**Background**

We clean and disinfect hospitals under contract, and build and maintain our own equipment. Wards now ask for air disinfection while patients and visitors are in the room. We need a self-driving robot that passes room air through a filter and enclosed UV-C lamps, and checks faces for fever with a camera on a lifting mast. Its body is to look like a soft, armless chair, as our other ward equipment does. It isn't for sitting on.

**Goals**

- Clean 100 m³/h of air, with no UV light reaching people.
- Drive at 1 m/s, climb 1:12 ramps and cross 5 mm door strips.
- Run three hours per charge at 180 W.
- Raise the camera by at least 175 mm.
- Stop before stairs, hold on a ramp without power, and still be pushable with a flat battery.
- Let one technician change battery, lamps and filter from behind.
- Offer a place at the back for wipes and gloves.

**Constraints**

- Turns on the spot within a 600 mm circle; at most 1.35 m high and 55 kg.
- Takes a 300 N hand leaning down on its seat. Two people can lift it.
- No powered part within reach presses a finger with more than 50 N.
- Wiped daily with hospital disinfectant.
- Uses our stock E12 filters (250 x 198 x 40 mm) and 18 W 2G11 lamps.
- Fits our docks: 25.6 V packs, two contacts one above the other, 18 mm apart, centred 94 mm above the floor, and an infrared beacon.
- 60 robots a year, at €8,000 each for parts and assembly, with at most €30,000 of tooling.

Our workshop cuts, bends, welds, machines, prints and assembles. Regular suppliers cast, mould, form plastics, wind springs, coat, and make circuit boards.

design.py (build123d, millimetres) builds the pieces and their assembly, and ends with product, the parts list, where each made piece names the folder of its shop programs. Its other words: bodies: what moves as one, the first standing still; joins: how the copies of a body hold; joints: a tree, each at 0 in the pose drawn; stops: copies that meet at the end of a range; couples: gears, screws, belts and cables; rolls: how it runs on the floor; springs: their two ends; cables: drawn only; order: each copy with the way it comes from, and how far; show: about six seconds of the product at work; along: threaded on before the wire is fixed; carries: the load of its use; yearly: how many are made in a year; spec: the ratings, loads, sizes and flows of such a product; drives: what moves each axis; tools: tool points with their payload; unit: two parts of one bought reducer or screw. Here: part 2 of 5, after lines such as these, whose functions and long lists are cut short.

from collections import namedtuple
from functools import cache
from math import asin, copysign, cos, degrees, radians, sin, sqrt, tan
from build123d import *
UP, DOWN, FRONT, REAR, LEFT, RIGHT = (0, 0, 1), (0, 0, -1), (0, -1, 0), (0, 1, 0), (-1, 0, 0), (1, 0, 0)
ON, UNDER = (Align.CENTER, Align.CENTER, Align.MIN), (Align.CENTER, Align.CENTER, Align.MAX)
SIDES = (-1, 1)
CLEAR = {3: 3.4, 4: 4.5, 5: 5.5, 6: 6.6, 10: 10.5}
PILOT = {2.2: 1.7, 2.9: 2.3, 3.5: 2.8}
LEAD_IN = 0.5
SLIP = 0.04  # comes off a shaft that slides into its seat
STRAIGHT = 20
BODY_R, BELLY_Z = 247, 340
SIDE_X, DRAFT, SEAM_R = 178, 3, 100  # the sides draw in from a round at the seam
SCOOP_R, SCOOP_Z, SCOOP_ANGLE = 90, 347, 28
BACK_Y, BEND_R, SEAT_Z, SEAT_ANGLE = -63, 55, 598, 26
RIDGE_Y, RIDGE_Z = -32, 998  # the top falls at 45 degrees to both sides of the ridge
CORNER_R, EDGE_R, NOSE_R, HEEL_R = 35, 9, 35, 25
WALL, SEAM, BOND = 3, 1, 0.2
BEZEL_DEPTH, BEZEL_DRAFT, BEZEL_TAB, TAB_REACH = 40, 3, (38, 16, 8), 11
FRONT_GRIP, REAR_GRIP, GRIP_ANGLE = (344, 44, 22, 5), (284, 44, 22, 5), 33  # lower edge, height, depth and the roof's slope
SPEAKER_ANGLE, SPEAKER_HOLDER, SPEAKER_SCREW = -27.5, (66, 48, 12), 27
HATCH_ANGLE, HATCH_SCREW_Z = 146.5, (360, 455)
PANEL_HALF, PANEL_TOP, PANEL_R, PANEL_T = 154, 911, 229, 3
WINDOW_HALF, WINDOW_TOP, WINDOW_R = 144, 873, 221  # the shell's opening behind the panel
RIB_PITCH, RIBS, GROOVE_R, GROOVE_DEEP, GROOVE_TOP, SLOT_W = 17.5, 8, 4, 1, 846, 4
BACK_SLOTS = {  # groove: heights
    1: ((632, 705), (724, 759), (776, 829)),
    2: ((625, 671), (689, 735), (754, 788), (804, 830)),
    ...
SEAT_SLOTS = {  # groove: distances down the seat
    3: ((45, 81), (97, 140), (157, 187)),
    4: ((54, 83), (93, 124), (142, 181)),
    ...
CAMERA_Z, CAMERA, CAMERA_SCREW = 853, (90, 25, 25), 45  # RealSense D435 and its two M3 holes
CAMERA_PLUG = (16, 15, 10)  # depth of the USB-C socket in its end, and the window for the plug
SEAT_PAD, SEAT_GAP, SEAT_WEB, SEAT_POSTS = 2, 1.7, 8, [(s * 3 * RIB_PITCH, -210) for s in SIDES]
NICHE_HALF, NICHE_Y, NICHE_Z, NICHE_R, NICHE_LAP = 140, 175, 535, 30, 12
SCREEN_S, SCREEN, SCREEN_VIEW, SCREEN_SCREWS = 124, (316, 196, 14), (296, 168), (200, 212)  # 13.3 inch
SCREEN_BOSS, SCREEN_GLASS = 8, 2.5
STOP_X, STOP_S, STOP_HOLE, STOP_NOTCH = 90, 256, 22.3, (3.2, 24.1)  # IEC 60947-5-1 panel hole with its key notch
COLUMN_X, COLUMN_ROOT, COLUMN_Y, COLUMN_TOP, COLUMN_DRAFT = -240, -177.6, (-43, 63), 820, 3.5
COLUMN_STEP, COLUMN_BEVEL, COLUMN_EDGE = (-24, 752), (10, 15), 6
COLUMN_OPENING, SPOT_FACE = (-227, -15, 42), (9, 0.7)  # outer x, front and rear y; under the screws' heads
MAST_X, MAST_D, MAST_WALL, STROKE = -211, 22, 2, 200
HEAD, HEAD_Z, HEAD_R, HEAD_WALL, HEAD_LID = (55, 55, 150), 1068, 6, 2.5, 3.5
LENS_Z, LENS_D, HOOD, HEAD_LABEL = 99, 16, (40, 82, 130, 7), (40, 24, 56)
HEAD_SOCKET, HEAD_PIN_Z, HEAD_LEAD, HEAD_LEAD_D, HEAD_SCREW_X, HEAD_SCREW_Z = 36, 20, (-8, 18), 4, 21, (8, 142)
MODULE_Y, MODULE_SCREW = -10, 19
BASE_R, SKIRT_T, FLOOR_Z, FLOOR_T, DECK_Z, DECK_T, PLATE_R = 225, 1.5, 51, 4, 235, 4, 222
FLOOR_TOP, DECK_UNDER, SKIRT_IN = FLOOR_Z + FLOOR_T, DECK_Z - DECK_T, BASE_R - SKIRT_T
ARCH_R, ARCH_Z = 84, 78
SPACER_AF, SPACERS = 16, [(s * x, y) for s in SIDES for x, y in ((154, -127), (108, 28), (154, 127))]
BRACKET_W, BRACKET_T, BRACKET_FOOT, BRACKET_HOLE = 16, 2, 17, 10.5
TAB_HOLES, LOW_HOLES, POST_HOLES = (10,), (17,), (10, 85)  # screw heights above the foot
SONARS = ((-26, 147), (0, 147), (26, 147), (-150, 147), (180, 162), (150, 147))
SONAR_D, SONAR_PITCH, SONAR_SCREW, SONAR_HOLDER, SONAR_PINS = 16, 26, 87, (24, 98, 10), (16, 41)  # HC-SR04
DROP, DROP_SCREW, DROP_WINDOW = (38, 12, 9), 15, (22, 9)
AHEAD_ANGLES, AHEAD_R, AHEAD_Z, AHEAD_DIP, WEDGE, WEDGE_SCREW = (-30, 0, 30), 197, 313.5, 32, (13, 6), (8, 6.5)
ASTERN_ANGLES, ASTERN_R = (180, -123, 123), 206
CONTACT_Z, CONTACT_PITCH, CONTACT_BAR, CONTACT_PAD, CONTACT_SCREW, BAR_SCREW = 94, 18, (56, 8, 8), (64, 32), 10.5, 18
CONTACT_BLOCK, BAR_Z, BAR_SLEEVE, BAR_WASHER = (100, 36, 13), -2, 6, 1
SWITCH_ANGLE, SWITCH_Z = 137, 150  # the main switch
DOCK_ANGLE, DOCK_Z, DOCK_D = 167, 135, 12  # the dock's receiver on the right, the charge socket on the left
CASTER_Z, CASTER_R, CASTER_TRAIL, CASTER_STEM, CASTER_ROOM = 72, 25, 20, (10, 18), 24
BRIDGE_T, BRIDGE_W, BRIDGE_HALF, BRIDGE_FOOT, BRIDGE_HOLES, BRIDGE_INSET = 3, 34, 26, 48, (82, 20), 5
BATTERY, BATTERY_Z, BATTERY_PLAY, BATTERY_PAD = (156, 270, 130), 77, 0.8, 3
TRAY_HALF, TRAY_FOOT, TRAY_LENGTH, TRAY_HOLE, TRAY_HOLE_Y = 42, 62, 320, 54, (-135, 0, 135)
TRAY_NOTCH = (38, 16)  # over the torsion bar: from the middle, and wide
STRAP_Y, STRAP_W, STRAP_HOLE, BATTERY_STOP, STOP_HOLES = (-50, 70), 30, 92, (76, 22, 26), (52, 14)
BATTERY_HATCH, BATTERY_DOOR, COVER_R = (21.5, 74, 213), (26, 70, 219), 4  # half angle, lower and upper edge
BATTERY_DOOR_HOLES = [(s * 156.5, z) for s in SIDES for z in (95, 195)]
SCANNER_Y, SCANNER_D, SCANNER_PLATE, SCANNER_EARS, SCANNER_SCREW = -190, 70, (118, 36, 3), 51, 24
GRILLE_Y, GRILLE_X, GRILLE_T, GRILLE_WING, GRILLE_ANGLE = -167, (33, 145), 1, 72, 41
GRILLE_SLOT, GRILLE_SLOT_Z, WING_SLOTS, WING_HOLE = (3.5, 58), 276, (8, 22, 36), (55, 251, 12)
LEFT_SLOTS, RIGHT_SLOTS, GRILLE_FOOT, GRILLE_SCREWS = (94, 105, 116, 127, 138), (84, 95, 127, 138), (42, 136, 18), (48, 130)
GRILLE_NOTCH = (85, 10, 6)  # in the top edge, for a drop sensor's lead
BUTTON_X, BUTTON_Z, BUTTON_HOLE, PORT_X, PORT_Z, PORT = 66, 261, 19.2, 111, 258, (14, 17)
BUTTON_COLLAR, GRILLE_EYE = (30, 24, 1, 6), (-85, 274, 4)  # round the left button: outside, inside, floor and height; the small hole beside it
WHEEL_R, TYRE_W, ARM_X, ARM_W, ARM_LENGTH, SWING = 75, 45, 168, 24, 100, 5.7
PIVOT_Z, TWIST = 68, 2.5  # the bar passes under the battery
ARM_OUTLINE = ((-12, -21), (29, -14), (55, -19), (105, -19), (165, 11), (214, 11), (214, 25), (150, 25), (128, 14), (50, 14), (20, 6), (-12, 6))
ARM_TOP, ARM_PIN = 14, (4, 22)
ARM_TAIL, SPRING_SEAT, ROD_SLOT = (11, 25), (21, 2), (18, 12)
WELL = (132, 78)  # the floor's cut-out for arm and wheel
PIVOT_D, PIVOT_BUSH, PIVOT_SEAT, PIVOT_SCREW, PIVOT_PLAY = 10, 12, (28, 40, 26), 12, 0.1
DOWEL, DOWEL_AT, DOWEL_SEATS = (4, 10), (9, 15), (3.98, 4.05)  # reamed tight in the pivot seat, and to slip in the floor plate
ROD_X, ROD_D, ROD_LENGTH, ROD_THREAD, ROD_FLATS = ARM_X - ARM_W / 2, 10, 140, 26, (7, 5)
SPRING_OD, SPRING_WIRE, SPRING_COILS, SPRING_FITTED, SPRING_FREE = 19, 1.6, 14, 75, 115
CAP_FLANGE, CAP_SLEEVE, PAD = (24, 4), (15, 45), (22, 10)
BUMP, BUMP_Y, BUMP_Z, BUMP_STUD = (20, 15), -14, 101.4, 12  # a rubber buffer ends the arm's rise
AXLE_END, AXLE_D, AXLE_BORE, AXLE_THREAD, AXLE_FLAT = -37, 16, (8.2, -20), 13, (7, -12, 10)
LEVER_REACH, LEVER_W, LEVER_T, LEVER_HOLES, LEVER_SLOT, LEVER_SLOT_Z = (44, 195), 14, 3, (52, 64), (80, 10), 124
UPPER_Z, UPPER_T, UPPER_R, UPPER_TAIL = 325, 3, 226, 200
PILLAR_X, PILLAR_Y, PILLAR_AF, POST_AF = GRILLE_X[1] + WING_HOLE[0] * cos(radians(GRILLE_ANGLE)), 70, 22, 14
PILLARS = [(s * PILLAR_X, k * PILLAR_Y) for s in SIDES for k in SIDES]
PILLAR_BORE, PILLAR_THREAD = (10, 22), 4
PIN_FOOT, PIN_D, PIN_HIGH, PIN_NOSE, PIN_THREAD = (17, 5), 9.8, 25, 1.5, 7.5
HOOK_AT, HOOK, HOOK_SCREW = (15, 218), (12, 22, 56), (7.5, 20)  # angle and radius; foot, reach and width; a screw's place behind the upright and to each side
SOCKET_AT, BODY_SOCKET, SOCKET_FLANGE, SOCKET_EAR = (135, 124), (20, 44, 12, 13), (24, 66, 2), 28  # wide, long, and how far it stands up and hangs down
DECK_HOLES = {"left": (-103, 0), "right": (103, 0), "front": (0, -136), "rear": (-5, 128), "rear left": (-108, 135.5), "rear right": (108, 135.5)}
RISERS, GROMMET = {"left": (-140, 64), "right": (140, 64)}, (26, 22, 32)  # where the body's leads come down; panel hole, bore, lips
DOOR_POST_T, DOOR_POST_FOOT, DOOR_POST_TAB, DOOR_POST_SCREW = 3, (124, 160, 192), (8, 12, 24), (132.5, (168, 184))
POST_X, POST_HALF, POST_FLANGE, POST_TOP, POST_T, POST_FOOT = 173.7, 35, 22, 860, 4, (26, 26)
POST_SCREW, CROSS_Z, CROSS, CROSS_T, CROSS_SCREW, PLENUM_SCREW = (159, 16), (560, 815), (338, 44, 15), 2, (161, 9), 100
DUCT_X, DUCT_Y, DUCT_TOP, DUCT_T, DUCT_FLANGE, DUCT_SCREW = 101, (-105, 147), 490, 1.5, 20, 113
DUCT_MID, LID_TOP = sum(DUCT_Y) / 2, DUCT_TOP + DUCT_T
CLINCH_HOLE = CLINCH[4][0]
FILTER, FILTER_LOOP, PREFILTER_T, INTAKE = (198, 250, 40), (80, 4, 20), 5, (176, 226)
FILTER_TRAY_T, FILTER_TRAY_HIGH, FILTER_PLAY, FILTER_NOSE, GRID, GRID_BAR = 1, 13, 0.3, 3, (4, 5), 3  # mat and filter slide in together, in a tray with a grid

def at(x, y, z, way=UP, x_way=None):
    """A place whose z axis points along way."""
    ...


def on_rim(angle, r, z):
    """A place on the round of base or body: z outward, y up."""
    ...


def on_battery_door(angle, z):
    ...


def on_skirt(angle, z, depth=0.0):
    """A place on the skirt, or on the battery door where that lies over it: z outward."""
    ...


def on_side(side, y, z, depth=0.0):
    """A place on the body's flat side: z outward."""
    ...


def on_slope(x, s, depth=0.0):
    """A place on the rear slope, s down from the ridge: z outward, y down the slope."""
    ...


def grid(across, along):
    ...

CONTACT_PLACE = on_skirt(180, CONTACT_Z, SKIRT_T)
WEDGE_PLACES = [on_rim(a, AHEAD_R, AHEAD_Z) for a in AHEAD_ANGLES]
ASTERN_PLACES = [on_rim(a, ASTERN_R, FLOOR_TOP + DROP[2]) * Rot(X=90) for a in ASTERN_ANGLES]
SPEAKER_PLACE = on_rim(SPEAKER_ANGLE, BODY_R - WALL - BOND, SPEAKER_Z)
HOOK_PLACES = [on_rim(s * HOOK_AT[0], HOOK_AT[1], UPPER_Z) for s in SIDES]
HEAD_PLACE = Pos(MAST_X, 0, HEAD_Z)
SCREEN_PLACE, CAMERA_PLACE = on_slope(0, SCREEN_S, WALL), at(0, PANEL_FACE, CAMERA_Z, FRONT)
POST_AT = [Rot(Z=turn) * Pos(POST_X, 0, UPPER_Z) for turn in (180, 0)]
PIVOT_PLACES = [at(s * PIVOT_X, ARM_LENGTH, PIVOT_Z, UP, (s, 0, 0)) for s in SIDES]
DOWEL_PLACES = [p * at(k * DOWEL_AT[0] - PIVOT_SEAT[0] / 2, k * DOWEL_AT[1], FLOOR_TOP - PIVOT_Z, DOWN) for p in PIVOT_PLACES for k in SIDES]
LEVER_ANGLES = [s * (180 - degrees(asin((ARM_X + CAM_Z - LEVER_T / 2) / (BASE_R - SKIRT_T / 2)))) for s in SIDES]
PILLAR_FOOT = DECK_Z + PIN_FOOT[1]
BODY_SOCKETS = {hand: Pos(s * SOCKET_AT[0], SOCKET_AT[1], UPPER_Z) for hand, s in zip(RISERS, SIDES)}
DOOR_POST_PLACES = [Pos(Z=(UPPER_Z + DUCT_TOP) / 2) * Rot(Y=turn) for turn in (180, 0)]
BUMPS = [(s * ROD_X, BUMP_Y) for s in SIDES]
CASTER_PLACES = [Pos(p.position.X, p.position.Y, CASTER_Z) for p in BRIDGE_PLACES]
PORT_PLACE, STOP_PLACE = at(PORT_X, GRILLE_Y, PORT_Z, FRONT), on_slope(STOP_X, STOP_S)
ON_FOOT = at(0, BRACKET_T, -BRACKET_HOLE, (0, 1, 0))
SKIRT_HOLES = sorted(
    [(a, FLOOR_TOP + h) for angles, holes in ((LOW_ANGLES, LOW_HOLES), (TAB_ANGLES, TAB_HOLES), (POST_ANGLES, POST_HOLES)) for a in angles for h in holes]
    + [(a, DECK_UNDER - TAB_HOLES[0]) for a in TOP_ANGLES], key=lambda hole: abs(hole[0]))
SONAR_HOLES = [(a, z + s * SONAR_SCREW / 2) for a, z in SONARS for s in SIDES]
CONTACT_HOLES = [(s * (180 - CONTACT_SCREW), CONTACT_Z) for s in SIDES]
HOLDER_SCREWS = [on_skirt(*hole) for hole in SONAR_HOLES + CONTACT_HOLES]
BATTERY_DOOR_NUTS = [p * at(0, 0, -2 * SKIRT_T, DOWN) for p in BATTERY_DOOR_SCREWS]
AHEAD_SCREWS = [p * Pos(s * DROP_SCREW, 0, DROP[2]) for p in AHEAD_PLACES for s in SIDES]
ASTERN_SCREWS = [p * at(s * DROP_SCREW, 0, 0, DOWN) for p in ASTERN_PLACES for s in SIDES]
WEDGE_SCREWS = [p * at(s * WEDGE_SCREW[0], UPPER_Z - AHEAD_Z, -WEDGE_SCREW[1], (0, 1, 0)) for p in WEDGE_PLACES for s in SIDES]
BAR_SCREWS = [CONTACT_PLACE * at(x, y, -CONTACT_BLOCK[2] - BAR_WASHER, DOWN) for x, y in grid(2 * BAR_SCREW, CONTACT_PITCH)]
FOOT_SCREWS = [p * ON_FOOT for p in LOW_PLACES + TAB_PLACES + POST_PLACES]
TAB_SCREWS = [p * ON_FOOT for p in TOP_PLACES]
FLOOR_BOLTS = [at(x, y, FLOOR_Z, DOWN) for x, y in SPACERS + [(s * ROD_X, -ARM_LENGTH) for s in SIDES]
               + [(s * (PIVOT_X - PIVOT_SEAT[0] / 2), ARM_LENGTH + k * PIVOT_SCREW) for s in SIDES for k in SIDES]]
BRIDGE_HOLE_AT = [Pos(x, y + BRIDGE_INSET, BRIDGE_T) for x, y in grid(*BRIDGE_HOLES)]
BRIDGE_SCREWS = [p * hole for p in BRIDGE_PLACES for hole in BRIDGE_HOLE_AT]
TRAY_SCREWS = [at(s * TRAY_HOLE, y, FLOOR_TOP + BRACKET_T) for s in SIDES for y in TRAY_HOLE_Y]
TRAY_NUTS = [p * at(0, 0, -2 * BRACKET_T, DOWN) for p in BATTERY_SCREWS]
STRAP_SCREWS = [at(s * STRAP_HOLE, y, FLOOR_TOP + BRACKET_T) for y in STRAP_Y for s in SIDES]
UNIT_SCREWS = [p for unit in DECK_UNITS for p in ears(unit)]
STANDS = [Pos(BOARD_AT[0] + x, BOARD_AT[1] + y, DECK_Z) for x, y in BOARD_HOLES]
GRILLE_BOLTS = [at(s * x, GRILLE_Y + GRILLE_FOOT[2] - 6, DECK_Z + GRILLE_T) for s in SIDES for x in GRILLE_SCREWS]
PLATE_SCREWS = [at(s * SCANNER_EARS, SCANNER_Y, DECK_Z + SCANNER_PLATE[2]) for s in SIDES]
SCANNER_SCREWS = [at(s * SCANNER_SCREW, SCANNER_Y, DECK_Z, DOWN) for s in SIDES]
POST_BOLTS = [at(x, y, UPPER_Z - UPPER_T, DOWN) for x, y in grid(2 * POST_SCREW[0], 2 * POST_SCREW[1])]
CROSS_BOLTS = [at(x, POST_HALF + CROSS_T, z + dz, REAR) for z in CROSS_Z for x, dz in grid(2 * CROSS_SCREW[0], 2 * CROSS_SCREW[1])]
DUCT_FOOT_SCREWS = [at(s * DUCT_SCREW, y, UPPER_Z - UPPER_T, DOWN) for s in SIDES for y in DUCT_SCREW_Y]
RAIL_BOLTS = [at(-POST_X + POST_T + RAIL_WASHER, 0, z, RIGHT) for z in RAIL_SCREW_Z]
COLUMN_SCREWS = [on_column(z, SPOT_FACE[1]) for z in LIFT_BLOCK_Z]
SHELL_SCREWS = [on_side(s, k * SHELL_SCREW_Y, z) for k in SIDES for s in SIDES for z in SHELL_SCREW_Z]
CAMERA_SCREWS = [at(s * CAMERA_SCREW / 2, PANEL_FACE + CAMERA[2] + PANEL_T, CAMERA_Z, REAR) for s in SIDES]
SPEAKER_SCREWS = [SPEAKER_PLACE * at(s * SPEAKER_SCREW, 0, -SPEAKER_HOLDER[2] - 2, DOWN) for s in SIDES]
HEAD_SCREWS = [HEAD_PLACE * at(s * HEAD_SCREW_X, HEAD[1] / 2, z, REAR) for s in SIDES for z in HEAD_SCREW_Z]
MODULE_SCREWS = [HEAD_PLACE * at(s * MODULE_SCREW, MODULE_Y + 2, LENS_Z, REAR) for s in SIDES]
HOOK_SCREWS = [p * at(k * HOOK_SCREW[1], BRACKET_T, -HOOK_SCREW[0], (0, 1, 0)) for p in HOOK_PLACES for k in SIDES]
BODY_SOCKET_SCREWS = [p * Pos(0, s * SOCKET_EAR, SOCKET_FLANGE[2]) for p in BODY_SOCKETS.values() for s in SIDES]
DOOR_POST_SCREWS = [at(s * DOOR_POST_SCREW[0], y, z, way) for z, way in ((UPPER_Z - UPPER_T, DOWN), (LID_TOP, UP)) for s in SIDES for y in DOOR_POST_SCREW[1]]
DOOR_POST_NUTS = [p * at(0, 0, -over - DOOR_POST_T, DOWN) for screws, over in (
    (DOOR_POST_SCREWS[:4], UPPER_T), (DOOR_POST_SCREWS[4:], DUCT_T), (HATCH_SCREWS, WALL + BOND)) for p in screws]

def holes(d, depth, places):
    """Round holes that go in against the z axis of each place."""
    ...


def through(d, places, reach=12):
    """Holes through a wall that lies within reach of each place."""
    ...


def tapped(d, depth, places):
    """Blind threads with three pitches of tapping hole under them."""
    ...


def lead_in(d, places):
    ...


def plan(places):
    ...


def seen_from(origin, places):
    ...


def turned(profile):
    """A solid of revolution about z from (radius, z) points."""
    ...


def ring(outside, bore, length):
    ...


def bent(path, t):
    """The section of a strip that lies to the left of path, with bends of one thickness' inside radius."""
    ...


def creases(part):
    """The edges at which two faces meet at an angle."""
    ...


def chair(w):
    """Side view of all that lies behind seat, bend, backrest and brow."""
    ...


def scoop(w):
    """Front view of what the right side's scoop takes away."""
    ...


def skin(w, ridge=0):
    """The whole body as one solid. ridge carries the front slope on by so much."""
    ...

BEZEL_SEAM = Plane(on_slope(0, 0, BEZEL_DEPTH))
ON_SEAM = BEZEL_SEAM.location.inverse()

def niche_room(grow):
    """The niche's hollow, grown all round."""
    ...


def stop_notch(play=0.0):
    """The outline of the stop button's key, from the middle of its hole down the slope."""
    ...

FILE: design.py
def bezel_body(w):
    """The cap over the rear slope: flush with the shells at its seam, and drafted from there."""
    across = lambda s: on_side(1, on_slope(0, s, BEZEL_DEPTH).position.Y, 0).position.X - w
    widest = BEZEL_DEPTH - RIDGE_Y * sqrt(2)
    side = [(across(w), w), (across(widest), widest), (across(480), 480)]
    with BuildPart() as part:
        with BuildSketch(BEZEL_SEAM) as seam:
            Polygon(*side, *[(-x, s) for x, s in side[::-1]], align=None)
            fillet(seam.vertices().group_by(Axis.Y)[1], 2 * SEAM_R - w)
            fillet(seam.vertices().group_by(Axis.Y)[0], CORNER_R - w)
        extrude(amount=BEZEL_DEPTH - w, taper=BEZEL_DRAFT)
        with BuildSketch():
            with Locations((0, STRAIGHT)):
                Circle(BODY_R - w)
            Rectangle(2 * BODY_R, 2 * BODY_R, align=(Align.CENTER, Align.MAX))
        extrude(amount=RIDGE_Z + 10, mode=Mode.INTERSECT)
        on_seam = lambda e: BEZEL_SEAM.to_local_coords(e @ 0.5).Z < 0.1
        fillet([e for e in creases(part.part) if not on_seam(e) and abs((e @ 0.5).X) < PANEL_HALF and (e @ 0.5).Y > NICHE_Y], HEEL_R - w)
        fillet([e for e in creases(part.part) if not on_seam(e)], EDGE_R - w)
    return part.part


def bezel_openings():
    """The screen's window and the notch round the niche, on the slope."""
    gap = WALL + SEAM / 2
    with BuildSketch() as view:
        with Locations((0, SCREEN_S)):
            RectangleRounded(*SCREEN_VIEW, 5)
        with Locations((0, (NICHE_Y - gap - RIDGE_Y) * sqrt(2))):
            RectangleRounded(2 * (NICHE_HALF + gap), 220, NICHE_R + 5, align=(Align.CENTER, Align.MIN))
    return view.sketch


def make_bezel():
    """Stands on its seam."""
    with BuildPart() as part:
        add(ON_SEAM * bezel_body(0))
        add(ON_SEAM * bezel_body(WALL), mode=Mode.SUBTRACT)
        extrude(bezel_openings(), amount=BEZEL_DEPTH + 1, mode=Mode.SUBTRACT)
        through(STOP_HOLE, [ON_SEAM * STOP_PLACE])
        extrude(ON_SEAM * STOP_PLACE * stop_notch(), amount=2 * WALL, both=True, mode=Mode.SUBTRACT)
    return part.part


def bezel_tab(lean):
    """A block that is bonded in the bezel and reaches down inside a shell; its insert stands at the origin."""
    long, wide, thick = BEZEL_TAB
    with BuildPart() as part:
        with BuildSketch(Plane.XZ):
            Polygon((-8, 0), (TAB_REACH, 0), (long - 8, (TAB_REACH - long + 8) * tan(radians(lean))), (long - 8, -thick), (-8, -thick), align=None)
        extrude(amount=wide / 2, both=True)
        holes(5, thick, [Pos()])
    return part.part


def make_front_tab():
    return bezel_tab(BEZEL_DRAFT + DRAFT / sqrt(2))


def make_rear_tab():
    return bezel_tab(BEZEL_DRAFT - DRAFT / sqrt(2))


def make_screen_boss():
    with BuildPart() as part:
        with BuildSketch():
            RectangleRounded(28, 13, 4)
            Circle(PILOT[2.9] / 2, mode=Mode.SUBTRACT)
        extrude(amount=SCREEN_BOSS)
    return part.part


PANEL_LIE = 45 + SEAT_ANGLE / 2
BACK_PLANE = Plane(at(0, BACK_Y, 0, FRONT))
SEAT_PLANE = Plane((0, BACK_Y, SEAT_Z), x_dir=RIGHT, z_dir=(0, -sin(radians(SEAT_ANGLE)), cos(radians(SEAT_ANGLE))))


def down_the_seat(x, r):
    """How far down the seat it is, at x, to a round of the body."""
    return (sqrt(r * r - x * x) + STRAIGHT + BACK_Y) / cos(radians(SEAT_ANGLE))


def panel_nose():
    """The panel seen square to the seat."""
    side = down_the_seat(PANEL_HALF, PANEL_R)
    with BuildSketch() as view:
        with BuildLine():
            Polyline((PANEL_HALF, -side), (PANEL_HALF, 200), (-PANEL_HALF, 200), (-PANEL_HALF, -side))
            ThreePointArc((-PANEL_HALF, -side), (0, -down_the_seat(0, PANEL_R)), (PANEL_HALF, -side))
        make_face()
        fillet(view.vertices().group_by(Axis.Y)[0], 25)
    return view.sketch


def panel_front():
    """The panel seen square to the backrest, with the depth camera's window."""
    with BuildSketch() as view:
        RectangleRounded(2 * PANEL_HALF, PANEL_TOP, 12, align=(Align.CENTER, Align.MIN))
        with Locations((0, CAMERA_Z)):
            SlotOverall(CAMERA[0] + 1, CAMERA[1] + 1, mode=Mode.SUBTRACT)
    return view.sketch


def groove_way(k):
    """The way of a groove's centre: its top, the start, middle and end of the bend, and its end on the seat."""
    x, above = k * RIB_PITCH, BOND + PANEL_T + GROOVE_R - GROOVE_DEEP
    tangent, half = BEND_R * tan(radians(45 - SEAT_ANGLE / 2)), radians(45 - SEAT_ANGLE / 2)
    top = GROOVE_TOP if abs(x) > CAMERA[0] / 2 + 15 else CAMERA_Z - CAMERA[1] / 2 - 9
    middle = Vector(x, BACK_Y - BEND_R, SEAT_Z + tangent) + Vector(0, cos(half), -sin(half)) * (BEND_R - above)
    on_seat = [SEAT_PLANE.from_local_coords((x, -s, above)) for s in (tangent, down_the_seat(x, WINDOW_R) - GROOVE_R)]
    return [Vector(x, BACK_Y - above, top - 2), Vector(x, BACK_Y - above, SEAT_Z + tangent), middle, *on_seat]


def make_panel():
    """Lies with its seat and its backrest at equal slants."""
    with BuildPart() as part:
        with BuildSketch(Plane.YZ):
            add(chair(-BOND - PANEL_T))
            add(chair(-BOND), mode=Mode.SUBTRACT)
        extrude(amount=PANEL_HALF, both=True)
        extrude(SEAT_PLANE * panel_nose(), amount=400, both=True, mode=Mode.INTERSECT)
        extrude(BACK_PLANE * panel_front(), amount=300, both=True, mode=Mode.INTERSECT)
        for k in range(-RIBS, RIBS + 1):
            top, start, middle, end, nose = groove_way(k)
            with BuildLine() as way:
                Line(top, start)
                ThreePointArc(start, middle, end)
                Line(end, nose)
            with BuildPart(mode=Mode.SUBTRACT):
                with BuildSketch(Plane(top, x_dir=FRONT, z_dir=UP)):
                    Circle(GROOVE_R)
                sweep(path=way.wire())
                with Locations(at(*top, UP, FRONT), Location(Plane(nose, SEAT_PLANE.z_dir, nose - end))):
                    Sphere(GROOVE_R, arc_size1=0, align=(Align.CENTER, Align.CENTER, Align.MIN))
        for plane, slots, way in ((BACK_PLANE, BACK_SLOTS, 1), (SEAT_PLANE, SEAT_SLOTS, -1)):
            with BuildSketch(plane):
                for k, runs in slots.items():
                    for a, b in runs:
                        with Locations((k * RIB_PITCH, way * (a + b) / 2)):
                            SlotOverall(b - a, SLOT_W, rotation=90)
            extrude(amount=8, both=True, mode=Mode.SUBTRACT)
    return part.part.rotate(Axis.X, -PANEL_LIE, transform=True)


def make_camera_holder():
    """A cup behind the panel, open at one end for the plug; the depth camera's face is at z = 0."""
    back = -PANEL_T - 0.1
    with BuildPart() as part:
        with BuildSketch(Plane.XY.offset(back)):
            SlotOverall(CAMERA[0] + 24, CAMERA[1] + 10)
        extrude(amount=-2)
        with BuildSketch(Plane.XY.offset(back)):
            SlotOverall(CAMERA[0] + 6, CAMERA[1] + 6)
        extrude(amount=-back - CAMERA[2] - PANEL_T)
        with BuildSketch():
            SlotOverall(CAMERA[0] + 1, CAMERA[1] + 1)
        extrude(amount=-CAMERA[2], mode=Mode.SUBTRACT)
        through(CLEAR[3], seen_from(CAMERA_PLACE, CAMERA_SCREWS), 4)
        with Locations((CAMERA[0] / 2, 0, -CAMERA_PLUG[0])):
            Box(12, *CAMERA_PLUG[1:], mode=Mode.SUBTRACT)
    return part.part


def make_niche():
    with BuildPart() as lap:  # bonded inside the rear shell
        with Locations((0, STRAIGHT, NICHE_Z - WALL - NICHE_LAP)):
            Cylinder(BODY_R - WALL - BOND, 125, align=ON)
            Cylinder(BODY_R - 2 * WALL - BOND, 125, align=ON, mode=Mode.SUBTRACT)
        add(niche_room(WALL + NICHE_LAP - 1), mode=Mode.INTERSECT)
    with BuildPart() as part:
        add(niche_room(WALL))
        add(skin(0), mode=Mode.INTERSECT)
        add(lap.part)
        add(niche_room(0), mode=Mode.SUBTRACT)
    return part.part


def column_body(w):
    """The column as a drafted solid, longer and deeper than its cover."""
    slope, x, root = tan(radians(COLUMN_DRAFT)), COLUMN_X + w, COLUMN_ROOT + 15
    inset = w / cos(radians(COLUMN_DRAFT)) - w * slope
    (front, rear), (step_y, step_z), (bevel_x, bevel_y) = COLUMN_Y, COLUMN_STEP, COLUMN_BEVEL
    with BuildPart() as part:
        with BuildSketch(Plane.YZ.offset(x)):
            Polygon((front + inset, SCOOP_Z - 15 + w), (rear - inset, SCOOP_Z - 15 + w), (rear - inset, COLUMN_TOP - inset), (step_y + inset, COLUMN_TOP - inset),
                    (step_y + inset, step_z - inset), (front + inset, step_z - inset), align=None)
        extrude(amount=root - x, taper=-COLUMN_DRAFT)
        fillet([e for e in part.edges() if (e @ 0.5 - Vector((x + root) / 2, step_y, step_z)).length < 8], 8 + w)
        facet = Plane((COLUMN_X + bevel_x, front, 0), z_dir=(bevel_y, bevel_x, 0))
        split(bisect_by=facet.offset(w))
        fillet([e for e in creases(part.part) if (e @ 0.5).X < root - 1 and (e @ 0.5).Z > SCOOP_Z], COLUMN_EDGE - w)
    return part.part


def column_opening():
    x, front, rear = COLUMN_OPENING
    with BuildSketch() as view:
        with Locations((x, front)):
            RectangleRounded(80, rear - front, 8, align=Align.MIN)
    return view.sketch


def column_foot():
    """Front view of what is cut from the column to stand it in the scoop."""
    with BuildSketch() as view:
        with Locations((-COLUMN_ROOT - 20, SCOOP_Z - 30)):
            Rectangle(95, 140, align=Align.MIN)
        with Locations((-1.5, 0)):
            add(scoop(-SEAM), mode=Mode.SUBTRACT)
        mirror(about=Plane.YZ, mode=Mode.REPLACE)
    return view.sketch


COLUMN_FOOT_Z = SCOOP_Z + 9


def make_column():
    with BuildPart() as part:
        add(column_body(0))
        add(column_body(WALL), mode=Mode.SUBTRACT)
        split(bisect_by=Plane.YZ.offset(COLUMN_ROOT), keep=Keep.BOTTOM)
        split(bisect_by=Plane.XY.offset(COLUMN_FOOT_Z))
        extrude(Plane.XZ * column_foot(), amount=100, both=True, mode=Mode.SUBTRACT)
        extrude(Plane.XY.offset(COLUMN_TOP) * column_opening(), amount=10, both=True, mode=Mode.SUBTRACT)
        through(CLEAR[4], COLUMN_SCREWS, 6)
        holes(SPOT_FACE[0], 2, [p * Pos(Z=2) for p in COLUMN_SCREWS])
    return part.part


def head_block():
    with BuildPart() as part:
        Box(*HEAD, align=ON)
        fillet(part.edges().filter_by(Axis.Y), HEAD_R)
        fillet(part.faces().sort_by(Axis.Y)[0].edges(), HEAD_R - 2)
        fillet(part.faces().sort_by(Axis.Y)[-1].edges(), 1.5)
    return part.part


def make_head():
    (wide, deep, high), (hood_w, hood_low, hood_top, hood_deep) = HEAD, HOOD
    face, back = -deep / 2, deep / 2 - HEAD_LID
    with BuildPart() as part:
        add(head_block())
        split(bisect_by=Plane.XZ.offset(-back))
        with BuildSketch(Plane(at(0, back, high / 2, FRONT))):
            RectangleRounded(wide - 2 * HEAD_WALL, high - 2 * HEAD_WALL, HEAD_R - HEAD_WALL)
        extrude(amount=back - face - HEAD_WALL, mode=Mode.SUBTRACT)
        with BuildSketch(Plane.YZ):  # the wall behind the hood
            Polygon((face + 1, hood_low - 4), (face + hood_deep + HEAD_WALL, hood_low - 4), (face + hood_deep + HEAD_WALL, hood_low + 8), (face + 1, hood_top + 12), align=None)
        extrude(amount=wide / 2 - 1, both=True)
        with BuildPart(mode=Mode.SUBTRACT) as hood:
            with BuildSketch(Plane.YZ):
                Polygon((face - 1, hood_low), (face + hood_deep, hood_low + 2), (face, hood_top), (face - 1, hood_top), align=None)
            extrude(amount=hood_w / 2, both=True)
            with BuildSketch(Plane(at(0, 0, (hood_low + hood_top) / 2, FRONT))):
                RectangleRounded(hood_w, hood_top - hood_low, 5)
            extrude(amount=deep, mode=Mode.INTERSECT)
        with BuildSketch(Plane(at(0, face, HEAD_LABEL[2], REAR))):
            RectangleRounded(*HEAD_LABEL[:2], 5)
        extrude(amount=0.8, mode=Mode.SUBTRACT)
        through(LENS_D + 0.6, [at(0, face, LENS_Z, FRONT)])
        # socket, bosses and cable way
        Cylinder(MAST_D / 2 + 3, HEAD_SOCKET + 3, align=ON)
        with Locations((0, 0, HEAD_PIN_Z)):
            Box(8, MAST_D + 8, 10)
        holes(MAST_D + 0.5, HEAD_SOCKET, [at(0, 0, 0, DOWN)])
        lead_in(MAST_D + 0.5, [at(0, 0, 0, DOWN)])
        holes(3.9, 6, [at(0, MAST_D / 2 + 4, HEAD_PIN_Z, REAR)])
        with BuildSketch():  # open to the lid, so that the lead is laid in with its plug on
            with Locations((HEAD_LEAD[0], HEAD_LEAD[1] + 10)):
                SlotCenterToCenter(20, HEAD_LEAD_D + 1, rotation=90)
        extrude(amount=HEAD_WALL, mode=Mode.SUBTRACT)
        for screws, under, length in ((HEAD_SCREWS, HEAD_LID, back - face - 1), (MODULE_SCREWS, 2, MODULE_Y - face - hood_deep)):
            seats = [p * Pos(Z=-under) for p in seen_from(HEAD_PLACE, screws)]
            with Locations(*seats):
                Cylinder(4.5, length - 1, align=UNDER)
            holes(PILOT[2.9], 9, seats)
    return part.part


def make_head_lid():
    with BuildPart() as part:
        add(head_block())
        split(bisect_by=Plane.XZ.offset(HEAD_LID - HEAD[1] / 2), keep=Keep.BOTTOM)
        with BuildSketch(Plane(at(0, HEAD[1] / 2 - HEAD_LID, HEAD[2] / 2, FRONT))):  # a lip that locates it
            RectangleRounded(HEAD[0] - 2 * HEAD_WALL - 0.6, HEAD[2] - 32, 3)
            RectangleRounded(HEAD[0] - 2 * HEAD_WALL - 4.6, HEAD[2] - 36, 1, mode=Mode.SUBTRACT)
        extrude(amount=2)
        through(CLEAR[3], seen_from(HEAD_PLACE, HEAD_SCREWS), 5)
    return part.part


def rim_block(wide, high, deep, r):
    """A block behind z = 0 whose face fits the inside of a round wall."""
    with BuildPart() as part:
        with BuildSketch():
            RectangleRounded(wide, high, 3)
        extrude(amount=-deep)
        with Locations((0, 0, -r)):
            Cylinder(r, 2 * high, rotation=(90, 0, 0), mode=Mode.INTERSECT)
    return part.part


def make_speaker_holder():
    with BuildPart() as part:
        add(rim_block(*SPEAKER_HOLDER, BODY_R - WALL - BOND))
        with BuildSketch():
            RectangleRounded(2 * SPEAKER_SCREW - 8, SPEAKER_HOLDER[1] - 14, 8)
        extrude(amount=-SPEAKER_HOLDER[2], mode=Mode.SUBTRACT)
        holes(PILOT[2.9], 8.5, [p * Pos(Z=-2) for p in seen_from(SPEAKER_PLACE, SPEAKER_SCREWS)])
    return part.part


# ---------------------------------------------------------------- base


def make_floor_plate():
    with BuildPart() as part:
        with BuildSketch():
            SlotOverall(2 * (PLATE_R + STRAIGHT), 2 * PLATE_R, rotation=90)
            with Locations(*[(s * (WELL[0] + 60), 0) for s in SIDES]):
                RectangleRounded(120, 2 * WELL[1], 6, mode=Mode.SUBTRACT)
            for d, points in ((2 * CASTER_ROOM, plan(CASTER_PLACES)), (CLEAR[6], plan(FLOOR_BOLTS)), (DOWEL_SEATS[1], plan(DOWEL_PLACES)),
                              (4, plan(BRIDGE_SCREWS + FOOT_SCREWS + TRAY_SCREWS + STRAP_SCREWS)), (3, plan(ASTERN_SCREWS))):
                with Locations(*points):
                    Circle(d / 2, mode=Mode.SUBTRACT)
            for point, angle in zip(plan(ASTERN_PLACES), ASTERN_ANGLES):
                with Locations(point):
                    SlotOverall(*DROP_WINDOW, rotation=angle, mode=Mode.SUBTRACT)
        extrude(amount=FLOOR_T)
    return part.part


def make_deck():
    with BuildPart() as part:
        with BuildSketch():
            SlotOverall(2 * (PLATE_R + STRAIGHT), 2 * PLATE_R, rotation=90)
            for d, points in ((GROMMET[0], DECK_HOLES.values()), (CLEAR[6], SPACERS + BUMPS), (CLEAR[5], PILLARS), (8, plan(SCANNER_SCREWS)), (4, plan(TAB_SCREWS)),
                              (3, plan(UNIT_SCREWS + STANDS + GRILLE_BOLTS + PLATE_SCREWS))):
                with Locations(*points):
                    Circle(d / 2, mode=Mode.SUBTRACT)
        extrude(amount=DECK_T)
    return part.part


SPACER_THREAD = 15
SPACER_LENGTH, PILLAR_LENGTH, BUMP_POST_LENGTH, SEAT_POST_LENGTH = DECK_UNDER - FLOOR_TOP, UPPER_Z - UPPER_T - PILLAR_FOOT, DECK_UNDER - BUMP_Z - BUMP[1], DUCT_TOP - UPPER_Z


def spacer(across, length):
    """Hexagon bar, which a spanner holds against its bolts."""
    with BuildPart() as part:
        with BuildSketch():
            RegularPolygon(across / 2, 6, major_radius=False)
        extrude(amount=length)
        tapped(6, SPACER_THREAD, [at(0, 0, 0, DOWN), at(0, 0, length)])
    return part.part


def make_deck_spacer():
    return spacer(SPACER_AF, SPACER_LENGTH)


PILLAR_CROSS_HOLE = at(0, PILLAR_AF / 2, WING_HOLE[1] - PILLAR_FOOT, REAR)


def make_pillar():
    foot = [at(0, 0, 0, DOWN)]
    with BuildPart() as part:
        with BuildSketch():
            RegularPolygon(PILLAR_AF / 2, 6, major_radius=False)
        extrude(amount=PILLAR_LENGTH)
        tapped(6, SPACER_THREAD, [Pos(Z=PILLAR_LENGTH)])
        holes(*PILLAR_BORE, foot)
        lead_in(PILLAR_BORE[0], foot)
        holes(CLEAR[PILLAR_THREAD], PILLAR_AF, [PILLAR_CROSS_HOLE])
    return part.part


PIN_PROFILE = [(PIN_D / 2 - PIN_NOSE, PIN_HIGH), (PIN_D / 2, PIN_HIGH - PIN_NOSE), (PIN_D / 2, PIN_FOOT[1])]


def make_body_pin():
    """Its cross thread is set fore and aft before its bolt is tightened."""
    with BuildPart() as part:
        with BuildSketch():
            RegularPolygon(PIN_FOOT[0] / 2, 6, major_radius=False)
        extrude(amount=PIN_FOOT[1])
        add(turned([(0, PIN_HIGH), *PIN_PROFILE, (0, PIN_FOOT[1])]))
        tapped(5, PIN_THREAD, [at(0, 0, 0, DOWN)])
        through(PILLAR_THREAD, [at(0, 0, WING_HOLE[1] - DECK_Z, REAR)], PIN_D)
    return part.part


def make_bump_post():
    return spacer(POST_AF, BUMP_POST_LENGTH)


def make_seat_post():
    return spacer(POST_AF, SEAT_POST_LENGTH)


ROUND_HOLES = (  # of both skirts and the battery door, as (angle, z, diameter)
    [(a, z, CLEAR[4]) for a, z in SKIRT_HOLES + BATTERY_DOOR_HOLES] + [(a, z, CLEAR[3]) for a, z in SONAR_HOLES + CONTACT_HOLES]
    + [(a, z + s * SONAR_PITCH / 2, SONAR_D + 0.6) for a, z in SONARS for s in SIDES] + [(SWITCH_ANGLE, SWITCH_Z, STOP_HOLE)]
    + [(DOCK_ANGLE, DOCK_Z, DOCK_D + 0.4), (-DOCK_ANGLE, DOCK_Z, BUTTON_HOLE)])
DOOR_HOLES = [hole for hole in ROUND_HOLES if on_battery_door(*hole[:2])]


def skirt_holes(way):
    """The round holes of the front (-1) or rear skirt."""
    return [hole for hole in ROUND_HOLES if (abs(hole[0]) > 90) == (way > 0) and hole not in DOOR_HOLES]


def skirt(way):
    with BuildPart() as part:
        with BuildSketch(Plane.XY.offset(FLOOR_Z)):
            with Locations((0, way * STRAIGHT)):
                Circle(BASE_R)
                Circle(SKIRT_IN, mode=Mode.SUBTRACT)
        extrude(amount=DECK_Z - FLOOR_Z)
        split(bisect_by=Plane((0, way * STRAIGHT, 0), z_dir=(0, way, 0)))
        with BuildSketch(Plane.YZ):
            with Locations((0, ARCH_Z - ARCH_R)):
                SlotCenterToCenter(2 * ARCH_R, 2 * ARCH_R, rotation=90)
        extrude(amount=BASE_R + 1, both=True, mode=Mode.SUBTRACT)
        for angle, z, d in skirt_holes(way):
            through(d, [on_rim(angle, BASE_R, z)])
    return part.part


def make_front_skirt():
    return skirt(-1)


def contact_window():
    with BuildSketch() as view:
        RectangleRounded(CONTACT_PAD[0] + 1, CONTACT_PAD[1] + 1, 3.5)
    return view.sketch


def rear_sector(half, low, high, inner, outer):
    """A piece of the rear round, half degrees to each side, with rounded corners."""
    with BuildPart() as part:
        with BuildSketch(Plane(on_rim(180 - half, 0, 0) * Rot(Y=-90))):
            Polygon((inner, low), (outer, low), (outer, high), (inner, high), align=None)
        revolve(axis=Axis((0, STRAIGHT, 0), UP), revolution_arc=2 * half)
        fillet(part.edges().sort_by(SortBy.LENGTH)[:4], COVER_R)
    return part.part


def lever_slot():
    with BuildSketch() as view:
        SlotOverall(*LEVER_SLOT, rotation=90)
    return view.sketch


def make_rear_skirt():
    with BuildPart() as part:
        add(skirt(1))
        add(rear_sector(*BATTERY_HATCH, SKIRT_IN - 1, BASE_R + 1), mode=Mode.SUBTRACT)
        through(CLINCH_HOLE, BATTERY_DOOR_NUTS)
        for angle in LEVER_ANGLES:
            extrude(Plane(on_skirt(angle, LEVER_SLOT_Z)) * lever_slot(), amount=6, both=True, mode=Mode.SUBTRACT)
    return part.part


def make_battery_door():
    """Lies over the rear skirt's hatch, and carries all that meets the dock."""
    with BuildPart() as part:
        add(rear_sector(*BATTERY_DOOR, BASE_R, BASE_R + SKIRT_T))
        for angle, z, d in DOOR_HOLES:
            through(d, [on_skirt(angle, z)])
        extrude(Plane(CONTACT_PLACE) * contact_window(), amount=6, both=True, mode=Mode.SUBTRACT)
    return part.part


def bracket(heights):
    """An angle that holds the skirt: its upright lies behind z = 0, its foot on y = 0."""
    with BuildPart() as part:
        extrude(Plane.ZY * bent([(-BRACKET_FOOT, 0), (0, 0), (0, heights[-1] + 8)], BRACKET_T), amount=BRACKET_W / 2, both=True)
        through(CLEAR[4], [ON_FOOT], 3)
        through(CLINCH_HOLE, [Pos(Y=h) for h in heights], 3)
    return part.part


def make_skirt_tab():
    return bracket(TAB_HOLES)


def make_skirt_bracket():
    return bracket(LOW_HOLES)


def make_arch_post():
    return bracket(POST_HOLES)

def make_sonar_holder():
    with BuildPart() as part:
        add(rim_block(*SONAR_HOLDER, SKIRT_IN))
        through(SONAR_D + 0.5, [Pos(Y=s * SONAR_PITCH / 2) for s in SIDES])
        through(PILOT[2.9], [Pos(Y=s * SONAR_SCREW / 2) for s in SIDES])
        holes(PILOT[2.2], 7, [at(s * SONAR_PINS[0] / 2, s * SONAR_PINS[1] / 2, -SONAR_HOLDER[2], DOWN) for s in SIDES])
    return part.part


def make_sensor_wedge():
    """Hangs under the upper deck and tips a drop sensor toward the floor; its seat is at the origin."""
    (deep, low), top, slope = WEDGE, UPPER_Z - UPPER_T - AHEAD_Z, tan(radians(AHEAD_DIP))
    with BuildPart() as part:
        with BuildSketch(Plane.ZY):
            Polygon((-deep, top), (-deep, -low), (-low * slope, -low), (low * slope, low), (low * slope, top), align=None)
        extrude(amount=DROP[0] / 2 + 1, both=True)
        with Locations((0, -low / 2, 0)):  # way for the lead
            Box(4, 2 * top, 2 * deep, align=(Align.CENTER, Align.MIN, Align.CENTER), mode=Mode.SUBTRACT)
        holes(PILOT[2.9], 8.5, [p * Pos(Z=-DROP[2]) for p in seen_from(WEDGE_PLACES[0], AHEAD_SCREWS[:2])])
        holes(PILOT[2.9], 8.5, [p * Pos(Z=-UPPER_T) for p in seen_from(WEDGE_PLACES[0], WEDGE_SCREWS[:2])])
    return part.part


def make_contact_block():
    with BuildPart() as part:
        add(rim_block(*CONTACT_BLOCK, BASE_R))
        with BuildSketch(Plane.XY.offset(-5)):
            RectangleRounded(*CONTACT_PAD, 3)
        extrude(amount=8.5)
        with Locations(*[(0, s * CONTACT_PITCH / 2, BAR_Z) for s in SIDES]):
            Box(CONTACT_BAR[0] + 0.6, CONTACT_BAR[1] + 0.6, CONTACT_BAR[2], align=ON, mode=Mode.SUBTRACT)
        through(BAR_SLEEVE + 0.3, seen_from(CONTACT_PLACE, BAR_SCREWS), CONTACT_BLOCK[2])  # brass sleeves take the screws' pull and the current
        holes(PILOT[2.9], 14, seen_from(CONTACT_PLACE, HOLDER_SCREWS[-2:]))
    return part.part


BAR_THREAD, BAR_HOLES = 4.8, [at(s * BAR_SCREW, 0, 0, DOWN) for s in SIDES]


def make_contact_bar():
    with BuildPart() as part:
        Box(*CONTACT_BAR, align=ON)
        tapped(3, BAR_THREAD, BAR_HOLES)
    return part.part


def hat(half, high, foot, t):
    """The section of a bridge with two feet, half wide and high inside."""
    return bent([(-foot, 0), (-half, 0), (-half, high), (half, high), (half, 0), (foot, 0)], t)


def make_caster_bridge():
    with BuildPart() as part:
        extrude(Plane.XZ.offset(-BRIDGE_INSET) * hat(BRIDGE_HALF, CASTER_Z - FLOOR_TOP, BRIDGE_FOOT, BRIDGE_T), amount=BRIDGE_W / 2, both=True)
        through(CLEAR[4], BRIDGE_HOLE_AT, 4)
        through(CLEAR[CASTER_STEM[0]], [Pos(Z=CASTER_Z - FLOOR_TOP)], 4)
    return part.part


TRAY_HIGH, STRAP_HIGH = BATTERY_Z - FLOOR_TOP - BRACKET_T, BATTERY_Z + BATTERY[2] + BATTERY_PLAY - FLOOR_TOP


def make_battery_tray():
    """Lifts the battery over the torsion bar and the rear casters' bridges."""
    with BuildPart() as part:
        extrude(Plane.XZ * hat(TRAY_HALF, TRAY_HIGH, TRAY_FOOT, BRACKET_T), amount=TRAY_LENGTH / 2, both=True)
        with Locations(*[(s * (TRAY_NOTCH[0] + TRAY_FOOT / 2), ARM_LENGTH) for s in SIDES]):
            Box(TRAY_FOOT, TRAY_NOTCH[1], 3 * TRAY_HIGH, mode=Mode.SUBTRACT)
        through(CLEAR[4], seen_from(Pos(Z=FLOOR_TOP), TRAY_SCREWS), 3)
        through(CLINCH_HOLE, seen_from(Pos(Z=FLOOR_TOP), TRAY_NUTS), 3)
    return part.part


def make_battery_stop():
    wide, foot, high = BATTERY_STOP
    with BuildPart() as part:
        extrude(Plane.YZ * bent([(0, high), (0, 0), (foot, 0)], BRACKET_T), amount=wide / 2, both=True)
        through(CLEAR[4], [Pos(s * STOP_HOLES[0] / 2, STOP_HOLES[1]) for s in SIDES], 3)
    return part.part


def make_battery_strap():
    with BuildPart() as part:
        extrude(Plane.XZ * hat(BATTERY[0] / 2 + BATTERY_PLAY, STRAP_HIGH, STRAP_HOLE + 8, BRACKET_T), amount=STRAP_W / 2, both=True)
        through(CLEAR[4], [Pos(X=s * STRAP_HOLE) for s in SIDES], 3)
    return part.part


def make_scanner_plate():
    with BuildPart() as part:
        with BuildSketch():
            RectangleRounded(*SCANNER_PLATE[:2], 8)
            with Locations(*[(s * x, 0) for s in SIDES for x in (SCANNER_EARS, SCANNER_SCREW)]):
                Circle(CLEAR[3] / 2, mode=Mode.SUBTRACT)
        extrude(amount=SCANNER_PLATE[2])
    return part.part


def grille(slots):
    """A grille as on the right side: a face, a swept-back wing and a foot."""
    (inner, knee), (foot_from, foot_to, foot), a = GRILLE_X, GRILLE_FOOT, radians(GRILLE_ANGLE)
    on_face = lambda x, z: at(x, GRILLE_Y, z, FRONT)
    on_wing = lambda s, z: at(knee + s * cos(a), GRILLE_Y + s * sin(a), z, (sin(a), -cos(a), 0), (cos(a), sin(a), 0))
    with BuildPart() as part:
        section = bent([(inner, GRILLE_Y), (knee, GRILLE_Y), (knee + GRILLE_WING * cos(a), GRILLE_Y + GRILLE_WING * sin(a))], GRILLE_T)
        extrude(Plane.XY.offset(DECK_Z + 0.2) * section, amount=UPPER_Z - UPPER_T - DECK_Z - 0.7)
        with Locations(((foot_from + foot_to) / 2, GRILLE_Y, DECK_Z)):
            Box(foot_to - foot_from + 3, 6, 7, mode=Mode.SUBTRACT)  # bend reliefs
        extrude(Plane.YZ.offset(foot_from) * bent([(GRILLE_Y, DECK_Z + 6), (GRILLE_Y, DECK_Z), (GRILLE_Y + foot, DECK_Z)], GRILLE_T), amount=foot_to - foot_from)
        with BuildSketch(*[Plane(p) for p in [on_face(x, GRILLE_SLOT_Z) for x in slots] + [on_wing(s, GRILLE_SLOT_Z) for s in WING_SLOTS]]):
            SlotOverall(*GRILLE_SLOT[::-1], rotation=90)
        extrude(amount=2, both=True, mode=Mode.SUBTRACT)
        with Locations((GRILLE_NOTCH[0], GRILLE_Y, UPPER_Z - UPPER_T)):
            Box(GRILLE_NOTCH[1], 4, GRILLE_NOTCH[2], align=UNDER, mode=Mode.SUBTRACT)
        through(WING_HOLE[2], [on_wing(*WING_HOLE[:2])], 2)
        through(BUTTON_HOLE, [on_face(BUTTON_X, BUTTON_Z)], 2)
        through(CLEAR[3], GRILLE_BOLTS[2:], 2)
    return part.part


def make_left_grille():
    with BuildPart() as part:
        add(grille(LEFT_SLOTS))
        mirror(about=Plane.YZ, mode=Mode.REPLACE)
        through(GRILLE_EYE[2], [at(GRILLE_EYE[0], GRILLE_Y, GRILLE_EYE[1], FRONT)], 2)
    return part.part


def make_right_grille():
    with BuildPart() as part:
        add(grille(RIGHT_SLOTS))
        with Locations(PORT_PLACE):
            Box(*PORT, 4, mode=Mode.SUBTRACT)
    return part.part


# ---------------------------------------------------------------- suspension and hub drives


def arm_outline():
    with BuildSketch() as view:
        Polygon(*ARM_OUTLINE, align=None)
        fillet(view.vertices().filter_by(lambda v: v.X < 2 * ARM_LENGTH), 12)
        fillet(view.vertices().group_by(Axis.X)[-1], 3)
    return view.sketch


ARM_BORES = ((0, PIVOT_Z - WHEEL_R, PIVOT_D), (ARM_LENGTH, 0, AXLE_D))
ARM_SET_SCREW, ARM_PIN_HOLE = Pos(0, ARM_LENGTH, ARM_TOP), Pos(Z=ARM_OUTLINE[-1][1])


def rod_slot():
    with BuildSketch() as view:
        with Locations((0, 2 * ARM_LENGTH + 1)):
            SlotOverall(*ROD_SLOT, rotation=90)
    return view.sketch


def make_swing_arm():
    with BuildPart() as part:
        extrude(Plane.YZ * arm_outline(), amount=ARM_W / 2, both=True)
        for y, z, d in ARM_BORES:
            through(d, [at(0, y, z, RIGHT)], ARM_W)
            lead_in(d, [at(s * ARM_W / 2, y, z, (s, 0, 0)) for s in SIDES])
        holes(6, ARM_TOP, [ARM_SET_SCREW])
        through(DOWEL_SEATS[0], [ARM_PIN_HOLE], 2 * ARM_W)
        holes(*SPRING_SEAT, [Pos(0, 2 * ARM_LENGTH, ARM_TAIL[1])])
        extrude(rod_slot(), amount=ARM_TAIL[1], mode=Mode.SUBTRACT)
    return part.part


def seat_outline():
    with BuildSketch() as view:
        with Locations((0, FLOOR_TOP - PIVOT_Z)):
            Rectangle(*PIVOT_SEAT[1:], align=(Align.CENTER, Align.MIN))
        fillet(view.vertices().group_by(Axis.Y)[-1], 10)
    return view.sketch


SEAT_HOLES = [at(-PIVOT_SEAT[0] / 2, s * PIVOT_SCREW, FLOOR_TOP - PIVOT_Z, DOWN) for s in SIDES]
SEAT_FACES = [at(0, 0, 0, RIGHT), at(-PIVOT_SEAT[0], 0, 0, LEFT)]
DOWEL_HOLES, DOWEL_DEPTH = seen_from(PIVOT_PLACES[0], DOWEL_PLACES[:2]), 8


def make_pivot_seat():
    with BuildPart() as part:
        extrude(Plane.YZ * seat_outline(), amount=-PIVOT_SEAT[0])
        holes(PIVOT_BUSH, PIVOT_SEAT[0], SEAT_FACES[:1])
        lead_in(PIVOT_BUSH, SEAT_FACES)
        tapped(6, SPACER_THREAD, SEAT_HOLES)
        holes(DOWEL_SEATS[0], DOWEL_DEPTH, DOWEL_HOLES)
    return part.part


BAR_PIN_HOLES = [at(PIVOT_D / 2, 0, s * ROD_X, RIGHT) for s in SIDES]


def make_torsion_bar():
    """Lets the wheels rise and fall together, and twists by 250 N m a radian if the robot heels."""
    with BuildPart() as part:
        Cylinder((PIVOT_D - SLIP) / 2, 2 * ARM_X)
        chamfer(part.edges().filter_by(GeomType.CIRCLE), LEAD_IN)
        holes(DOWEL_SEATS[0], PIVOT_D, BAR_PIN_HOLES)
    return part.part


def make_brake_release():
    """Lifted, it holds the brake off without power."""
    with BuildPart() as part:
        with BuildSketch():
            with Locations((LEVER_REACH[0], 0)):
                SlotOverall(LEVER_REACH[1] - LEVER_REACH[0], LEVER_W, align=(Align.MIN, Align.CENTER))
            with Locations(*[(r, 0) for r in LEVER_HOLES]):
                Circle(CLEAR[4] / 2, mode=Mode.SUBTRACT)
        extrude(amount=LEVER_T)
    return part.part


def make_spring_rod():
    with BuildPart() as part:
        Cylinder(ROD_D / 2, ROD_LENGTH, align=ON)
        chamfer(part.edges().sort_by(Axis.Z)[-1], 1)
        chamfer(part.edges().sort_by(Axis.Z)[0], LEAD_IN)
        tapped(6, SPACER_THREAD, [at(0, 0, 0, DOWN)])
        with Locations(*[(0, s * (ROD_FLATS[0] + ROD_D) / 2, ROD_LENGTH) for s in SIDES]):  # spanner flats
            Box(ROD_D, ROD_D, ROD_FLATS[1], align=UNDER, mode=Mode.SUBTRACT)
    return part.part


def flanged(bore, d, length, flange):
    """Profile of a sleeve that hangs under z = 0 from its flange."""
    c = LEAD_IN
    return [(bore / 2, c - length), (bore / 2 + c, -length), (d / 2 - c, -length), (d / 2, c - length), (d / 2, 0), (flange[0] / 2, 0), (flange[0] / 2, flange[1]), (bore / 2, flange[1])]


CAP_PROFILE = flanged(ROD_D + 0.2, *CAP_SLEEVE, CAP_FLANGE)


def make_spring_cap():  # seats and guides the spring
    return turned(CAP_PROFILE)


def make_spring():
    return ring(SPRING_OD, SPRING_OD - 2 * SPRING_WIRE, SPRING_FITTED)


# ---------------------------------------------------------------- frame and air unit


def make_upper_deck():
    with BuildPart() as part:
        with BuildSketch() as view:
            SlotOverall(2 * (UPPER_R + STRAIGHT), 2 * UPPER_R, rotation=90)
            with Locations((0, UPPER_TAIL)):  # room for the rear grip
                Rectangle(2 * UPPER_R, UPPER_R, align=(Align.CENTER, Align.MIN), mode=Mode.SUBTRACT)
            fillet(view.vertices().group_by(Axis.Y)[-1], 5)
            with Locations((0, DUCT_MID)):
                RectangleRounded(*INTAKE, 10, mode=Mode.SUBTRACT)
            with Locations(*plan(BODY_SOCKETS.values())):
                RectangleRounded(BODY_SOCKET[0] + 1, BODY_SOCKET[1] + 1, 1.5, mode=Mode.SUBTRACT)
            for d, points in ((CLEAR[6], PILLARS + SEAT_POSTS), (CLEAR[4], plan(POST_BOLTS + DOOR_POST_SCREWS[:4])),
                              (3.9, plan(DUCT_FOOT_SCREWS)), (CLEAR[3], plan(WEDGE_SCREWS)), (3, plan(BODY_SOCKET_SCREWS + HOOK_SCREWS))):
                with Locations(*points):
                    Circle(d / 2, mode=Mode.SUBTRACT)
        extrude(amount=UPPER_T)
    return part.part


def make_grip_hook():
    """Stands on the upper deck; the front grip's roof bears up against it."""
    foot, reach, wide = HOOK
    high = sum(FRONT_GRIP[:2]) + WALL + SEAM - UPPER_Z
    with BuildPart() as part:
        extrude(Plane.ZY * bent([(-foot, 0), (0, 0), (0, high), (reach, high)], BRACKET_T), amount=wide / 2, both=True)
        through(CLEAR[3], seen_from(HOOK_PLACES[0], HOOK_SCREWS[:2]), 3)
    return part.part


DOOR_POST_FACE = on_rim(HATCH_ANGLE, BODY_R - WALL - BOND, 0)
TAB_END, TAB_ROOT = plan([DOOR_POST_FACE * Pos(X=DOOR_POST_TAB[0]), DOOR_POST_FACE * Pos(X=-DOOR_POST_TAB[1])])


def make_door_post():
    """A channel with two tabs that lie under the service door; the left one is the right one turned over."""
    t, (inner, front, rear), (web, edge), half = DOOR_POST_T, DOOR_POST_FOOT, TAB_ROOT, (DUCT_TOP - UPPER_Z) / 2
    with BuildPart() as part:
        extrude(Plane.XZ.offset(-front) * bent([(inner, -half), (web, -half), (web, half), (inner, half)], t), amount=front - rear)
        with Locations((web, front, 0)):
            Box(t, edge - front - 2 * t, 2 * (half - 3 * t), align=(Align.MAX, Align.MIN, Align.CENTER))
        for z in HATCH_SCREW_Z:
            extrude(Plane.XY.offset(z - UPPER_Z - half) * bent([(web, front), TAB_ROOT, TAB_END], t), amount=DOOR_POST_TAB[2] / 2, both=True)
        through(CLINCH_HOLE, seen_from(DOOR_POST_PLACES[1], DOOR_POST_NUTS), t + 1)
    return part.part


def make_filter_tray():
    """Carries the mat on a grid, and the filter on the mat, so that neither slides on anything."""
    t, high, (across, along) = FILTER_TRAY_T, FILTER_TRAY_HIGH, GRID
    x, y = (size / 2 + FILTER_PLAY + t for size in FILTER[:2])
    with BuildPart() as part:
        extrude(Plane.XZ * bent([(-x, high), (-x, 0), (x, 0), (x, high)], t), amount=y - 3 * t, both=True)
        extrude(Plane.YZ * bent([(-y, high), (-y, 0), (y, 0), (y, high)], t), amount=x - 3 * t, both=True)
        with BuildSketch():
            with GridLocations(INTAKE[0] / across, INTAKE[1] / along, across, along):
                RectangleRounded(INTAKE[0] / across - GRID_BAR, INTAKE[1] / along - GRID_BAR, 3)
        extrude(amount=t, mode=Mode.SUBTRACT)
    return part.part


def make_side_post():
    """A channel with its web's outer face on x = 0; left and right are alike."""
    with BuildPart() as part:
        section = bent([(-POST_FLANGE, -POST_HALF), (0, -POST_HALF), (0, POST_HALF), (-POST_FLANGE, POST_HALF)], POST_T)
        extrude(Plane.XY.offset(4 * POST_T) * section, amount=POST_TOP - UPPER_Z - 4 * POST_T)
        extrude(Plane.XZ * bent([(-POST_FOOT[0], 0), (0, 0), (0, 5 * POST_T)], POST_T), amount=POST_FOOT[1], both=True)
        for place in POST_AT:
            through(4, seen_from(place, POST_BOLTS + CROSS_BOLTS + SHELL_SCREWS), 9)
        through(CLEAR[5], seen_from(POST_AT[0], RAIL_BOLTS), 6)
    return part.part


def make_cross_rail():
    long, high, deep = CROSS
    with BuildPart() as part:
        extrude(Plane.YZ * bent([(deep, high / 2), (0, high / 2), (0, -high / 2), (deep, -high / 2)], CROSS_T), amount=long / 2, both=True)
        through(CLEAR[4], [at(x, 0, z, REAR) for x, z in grid(2 * CROSS_SCREW[0], 2 * CROSS_SCREW[1])], 3)
        through(3.9, [at(s * PLENUM_SCREW, 0, 0, REAR) for s in SIDES], 3)
    return part.part
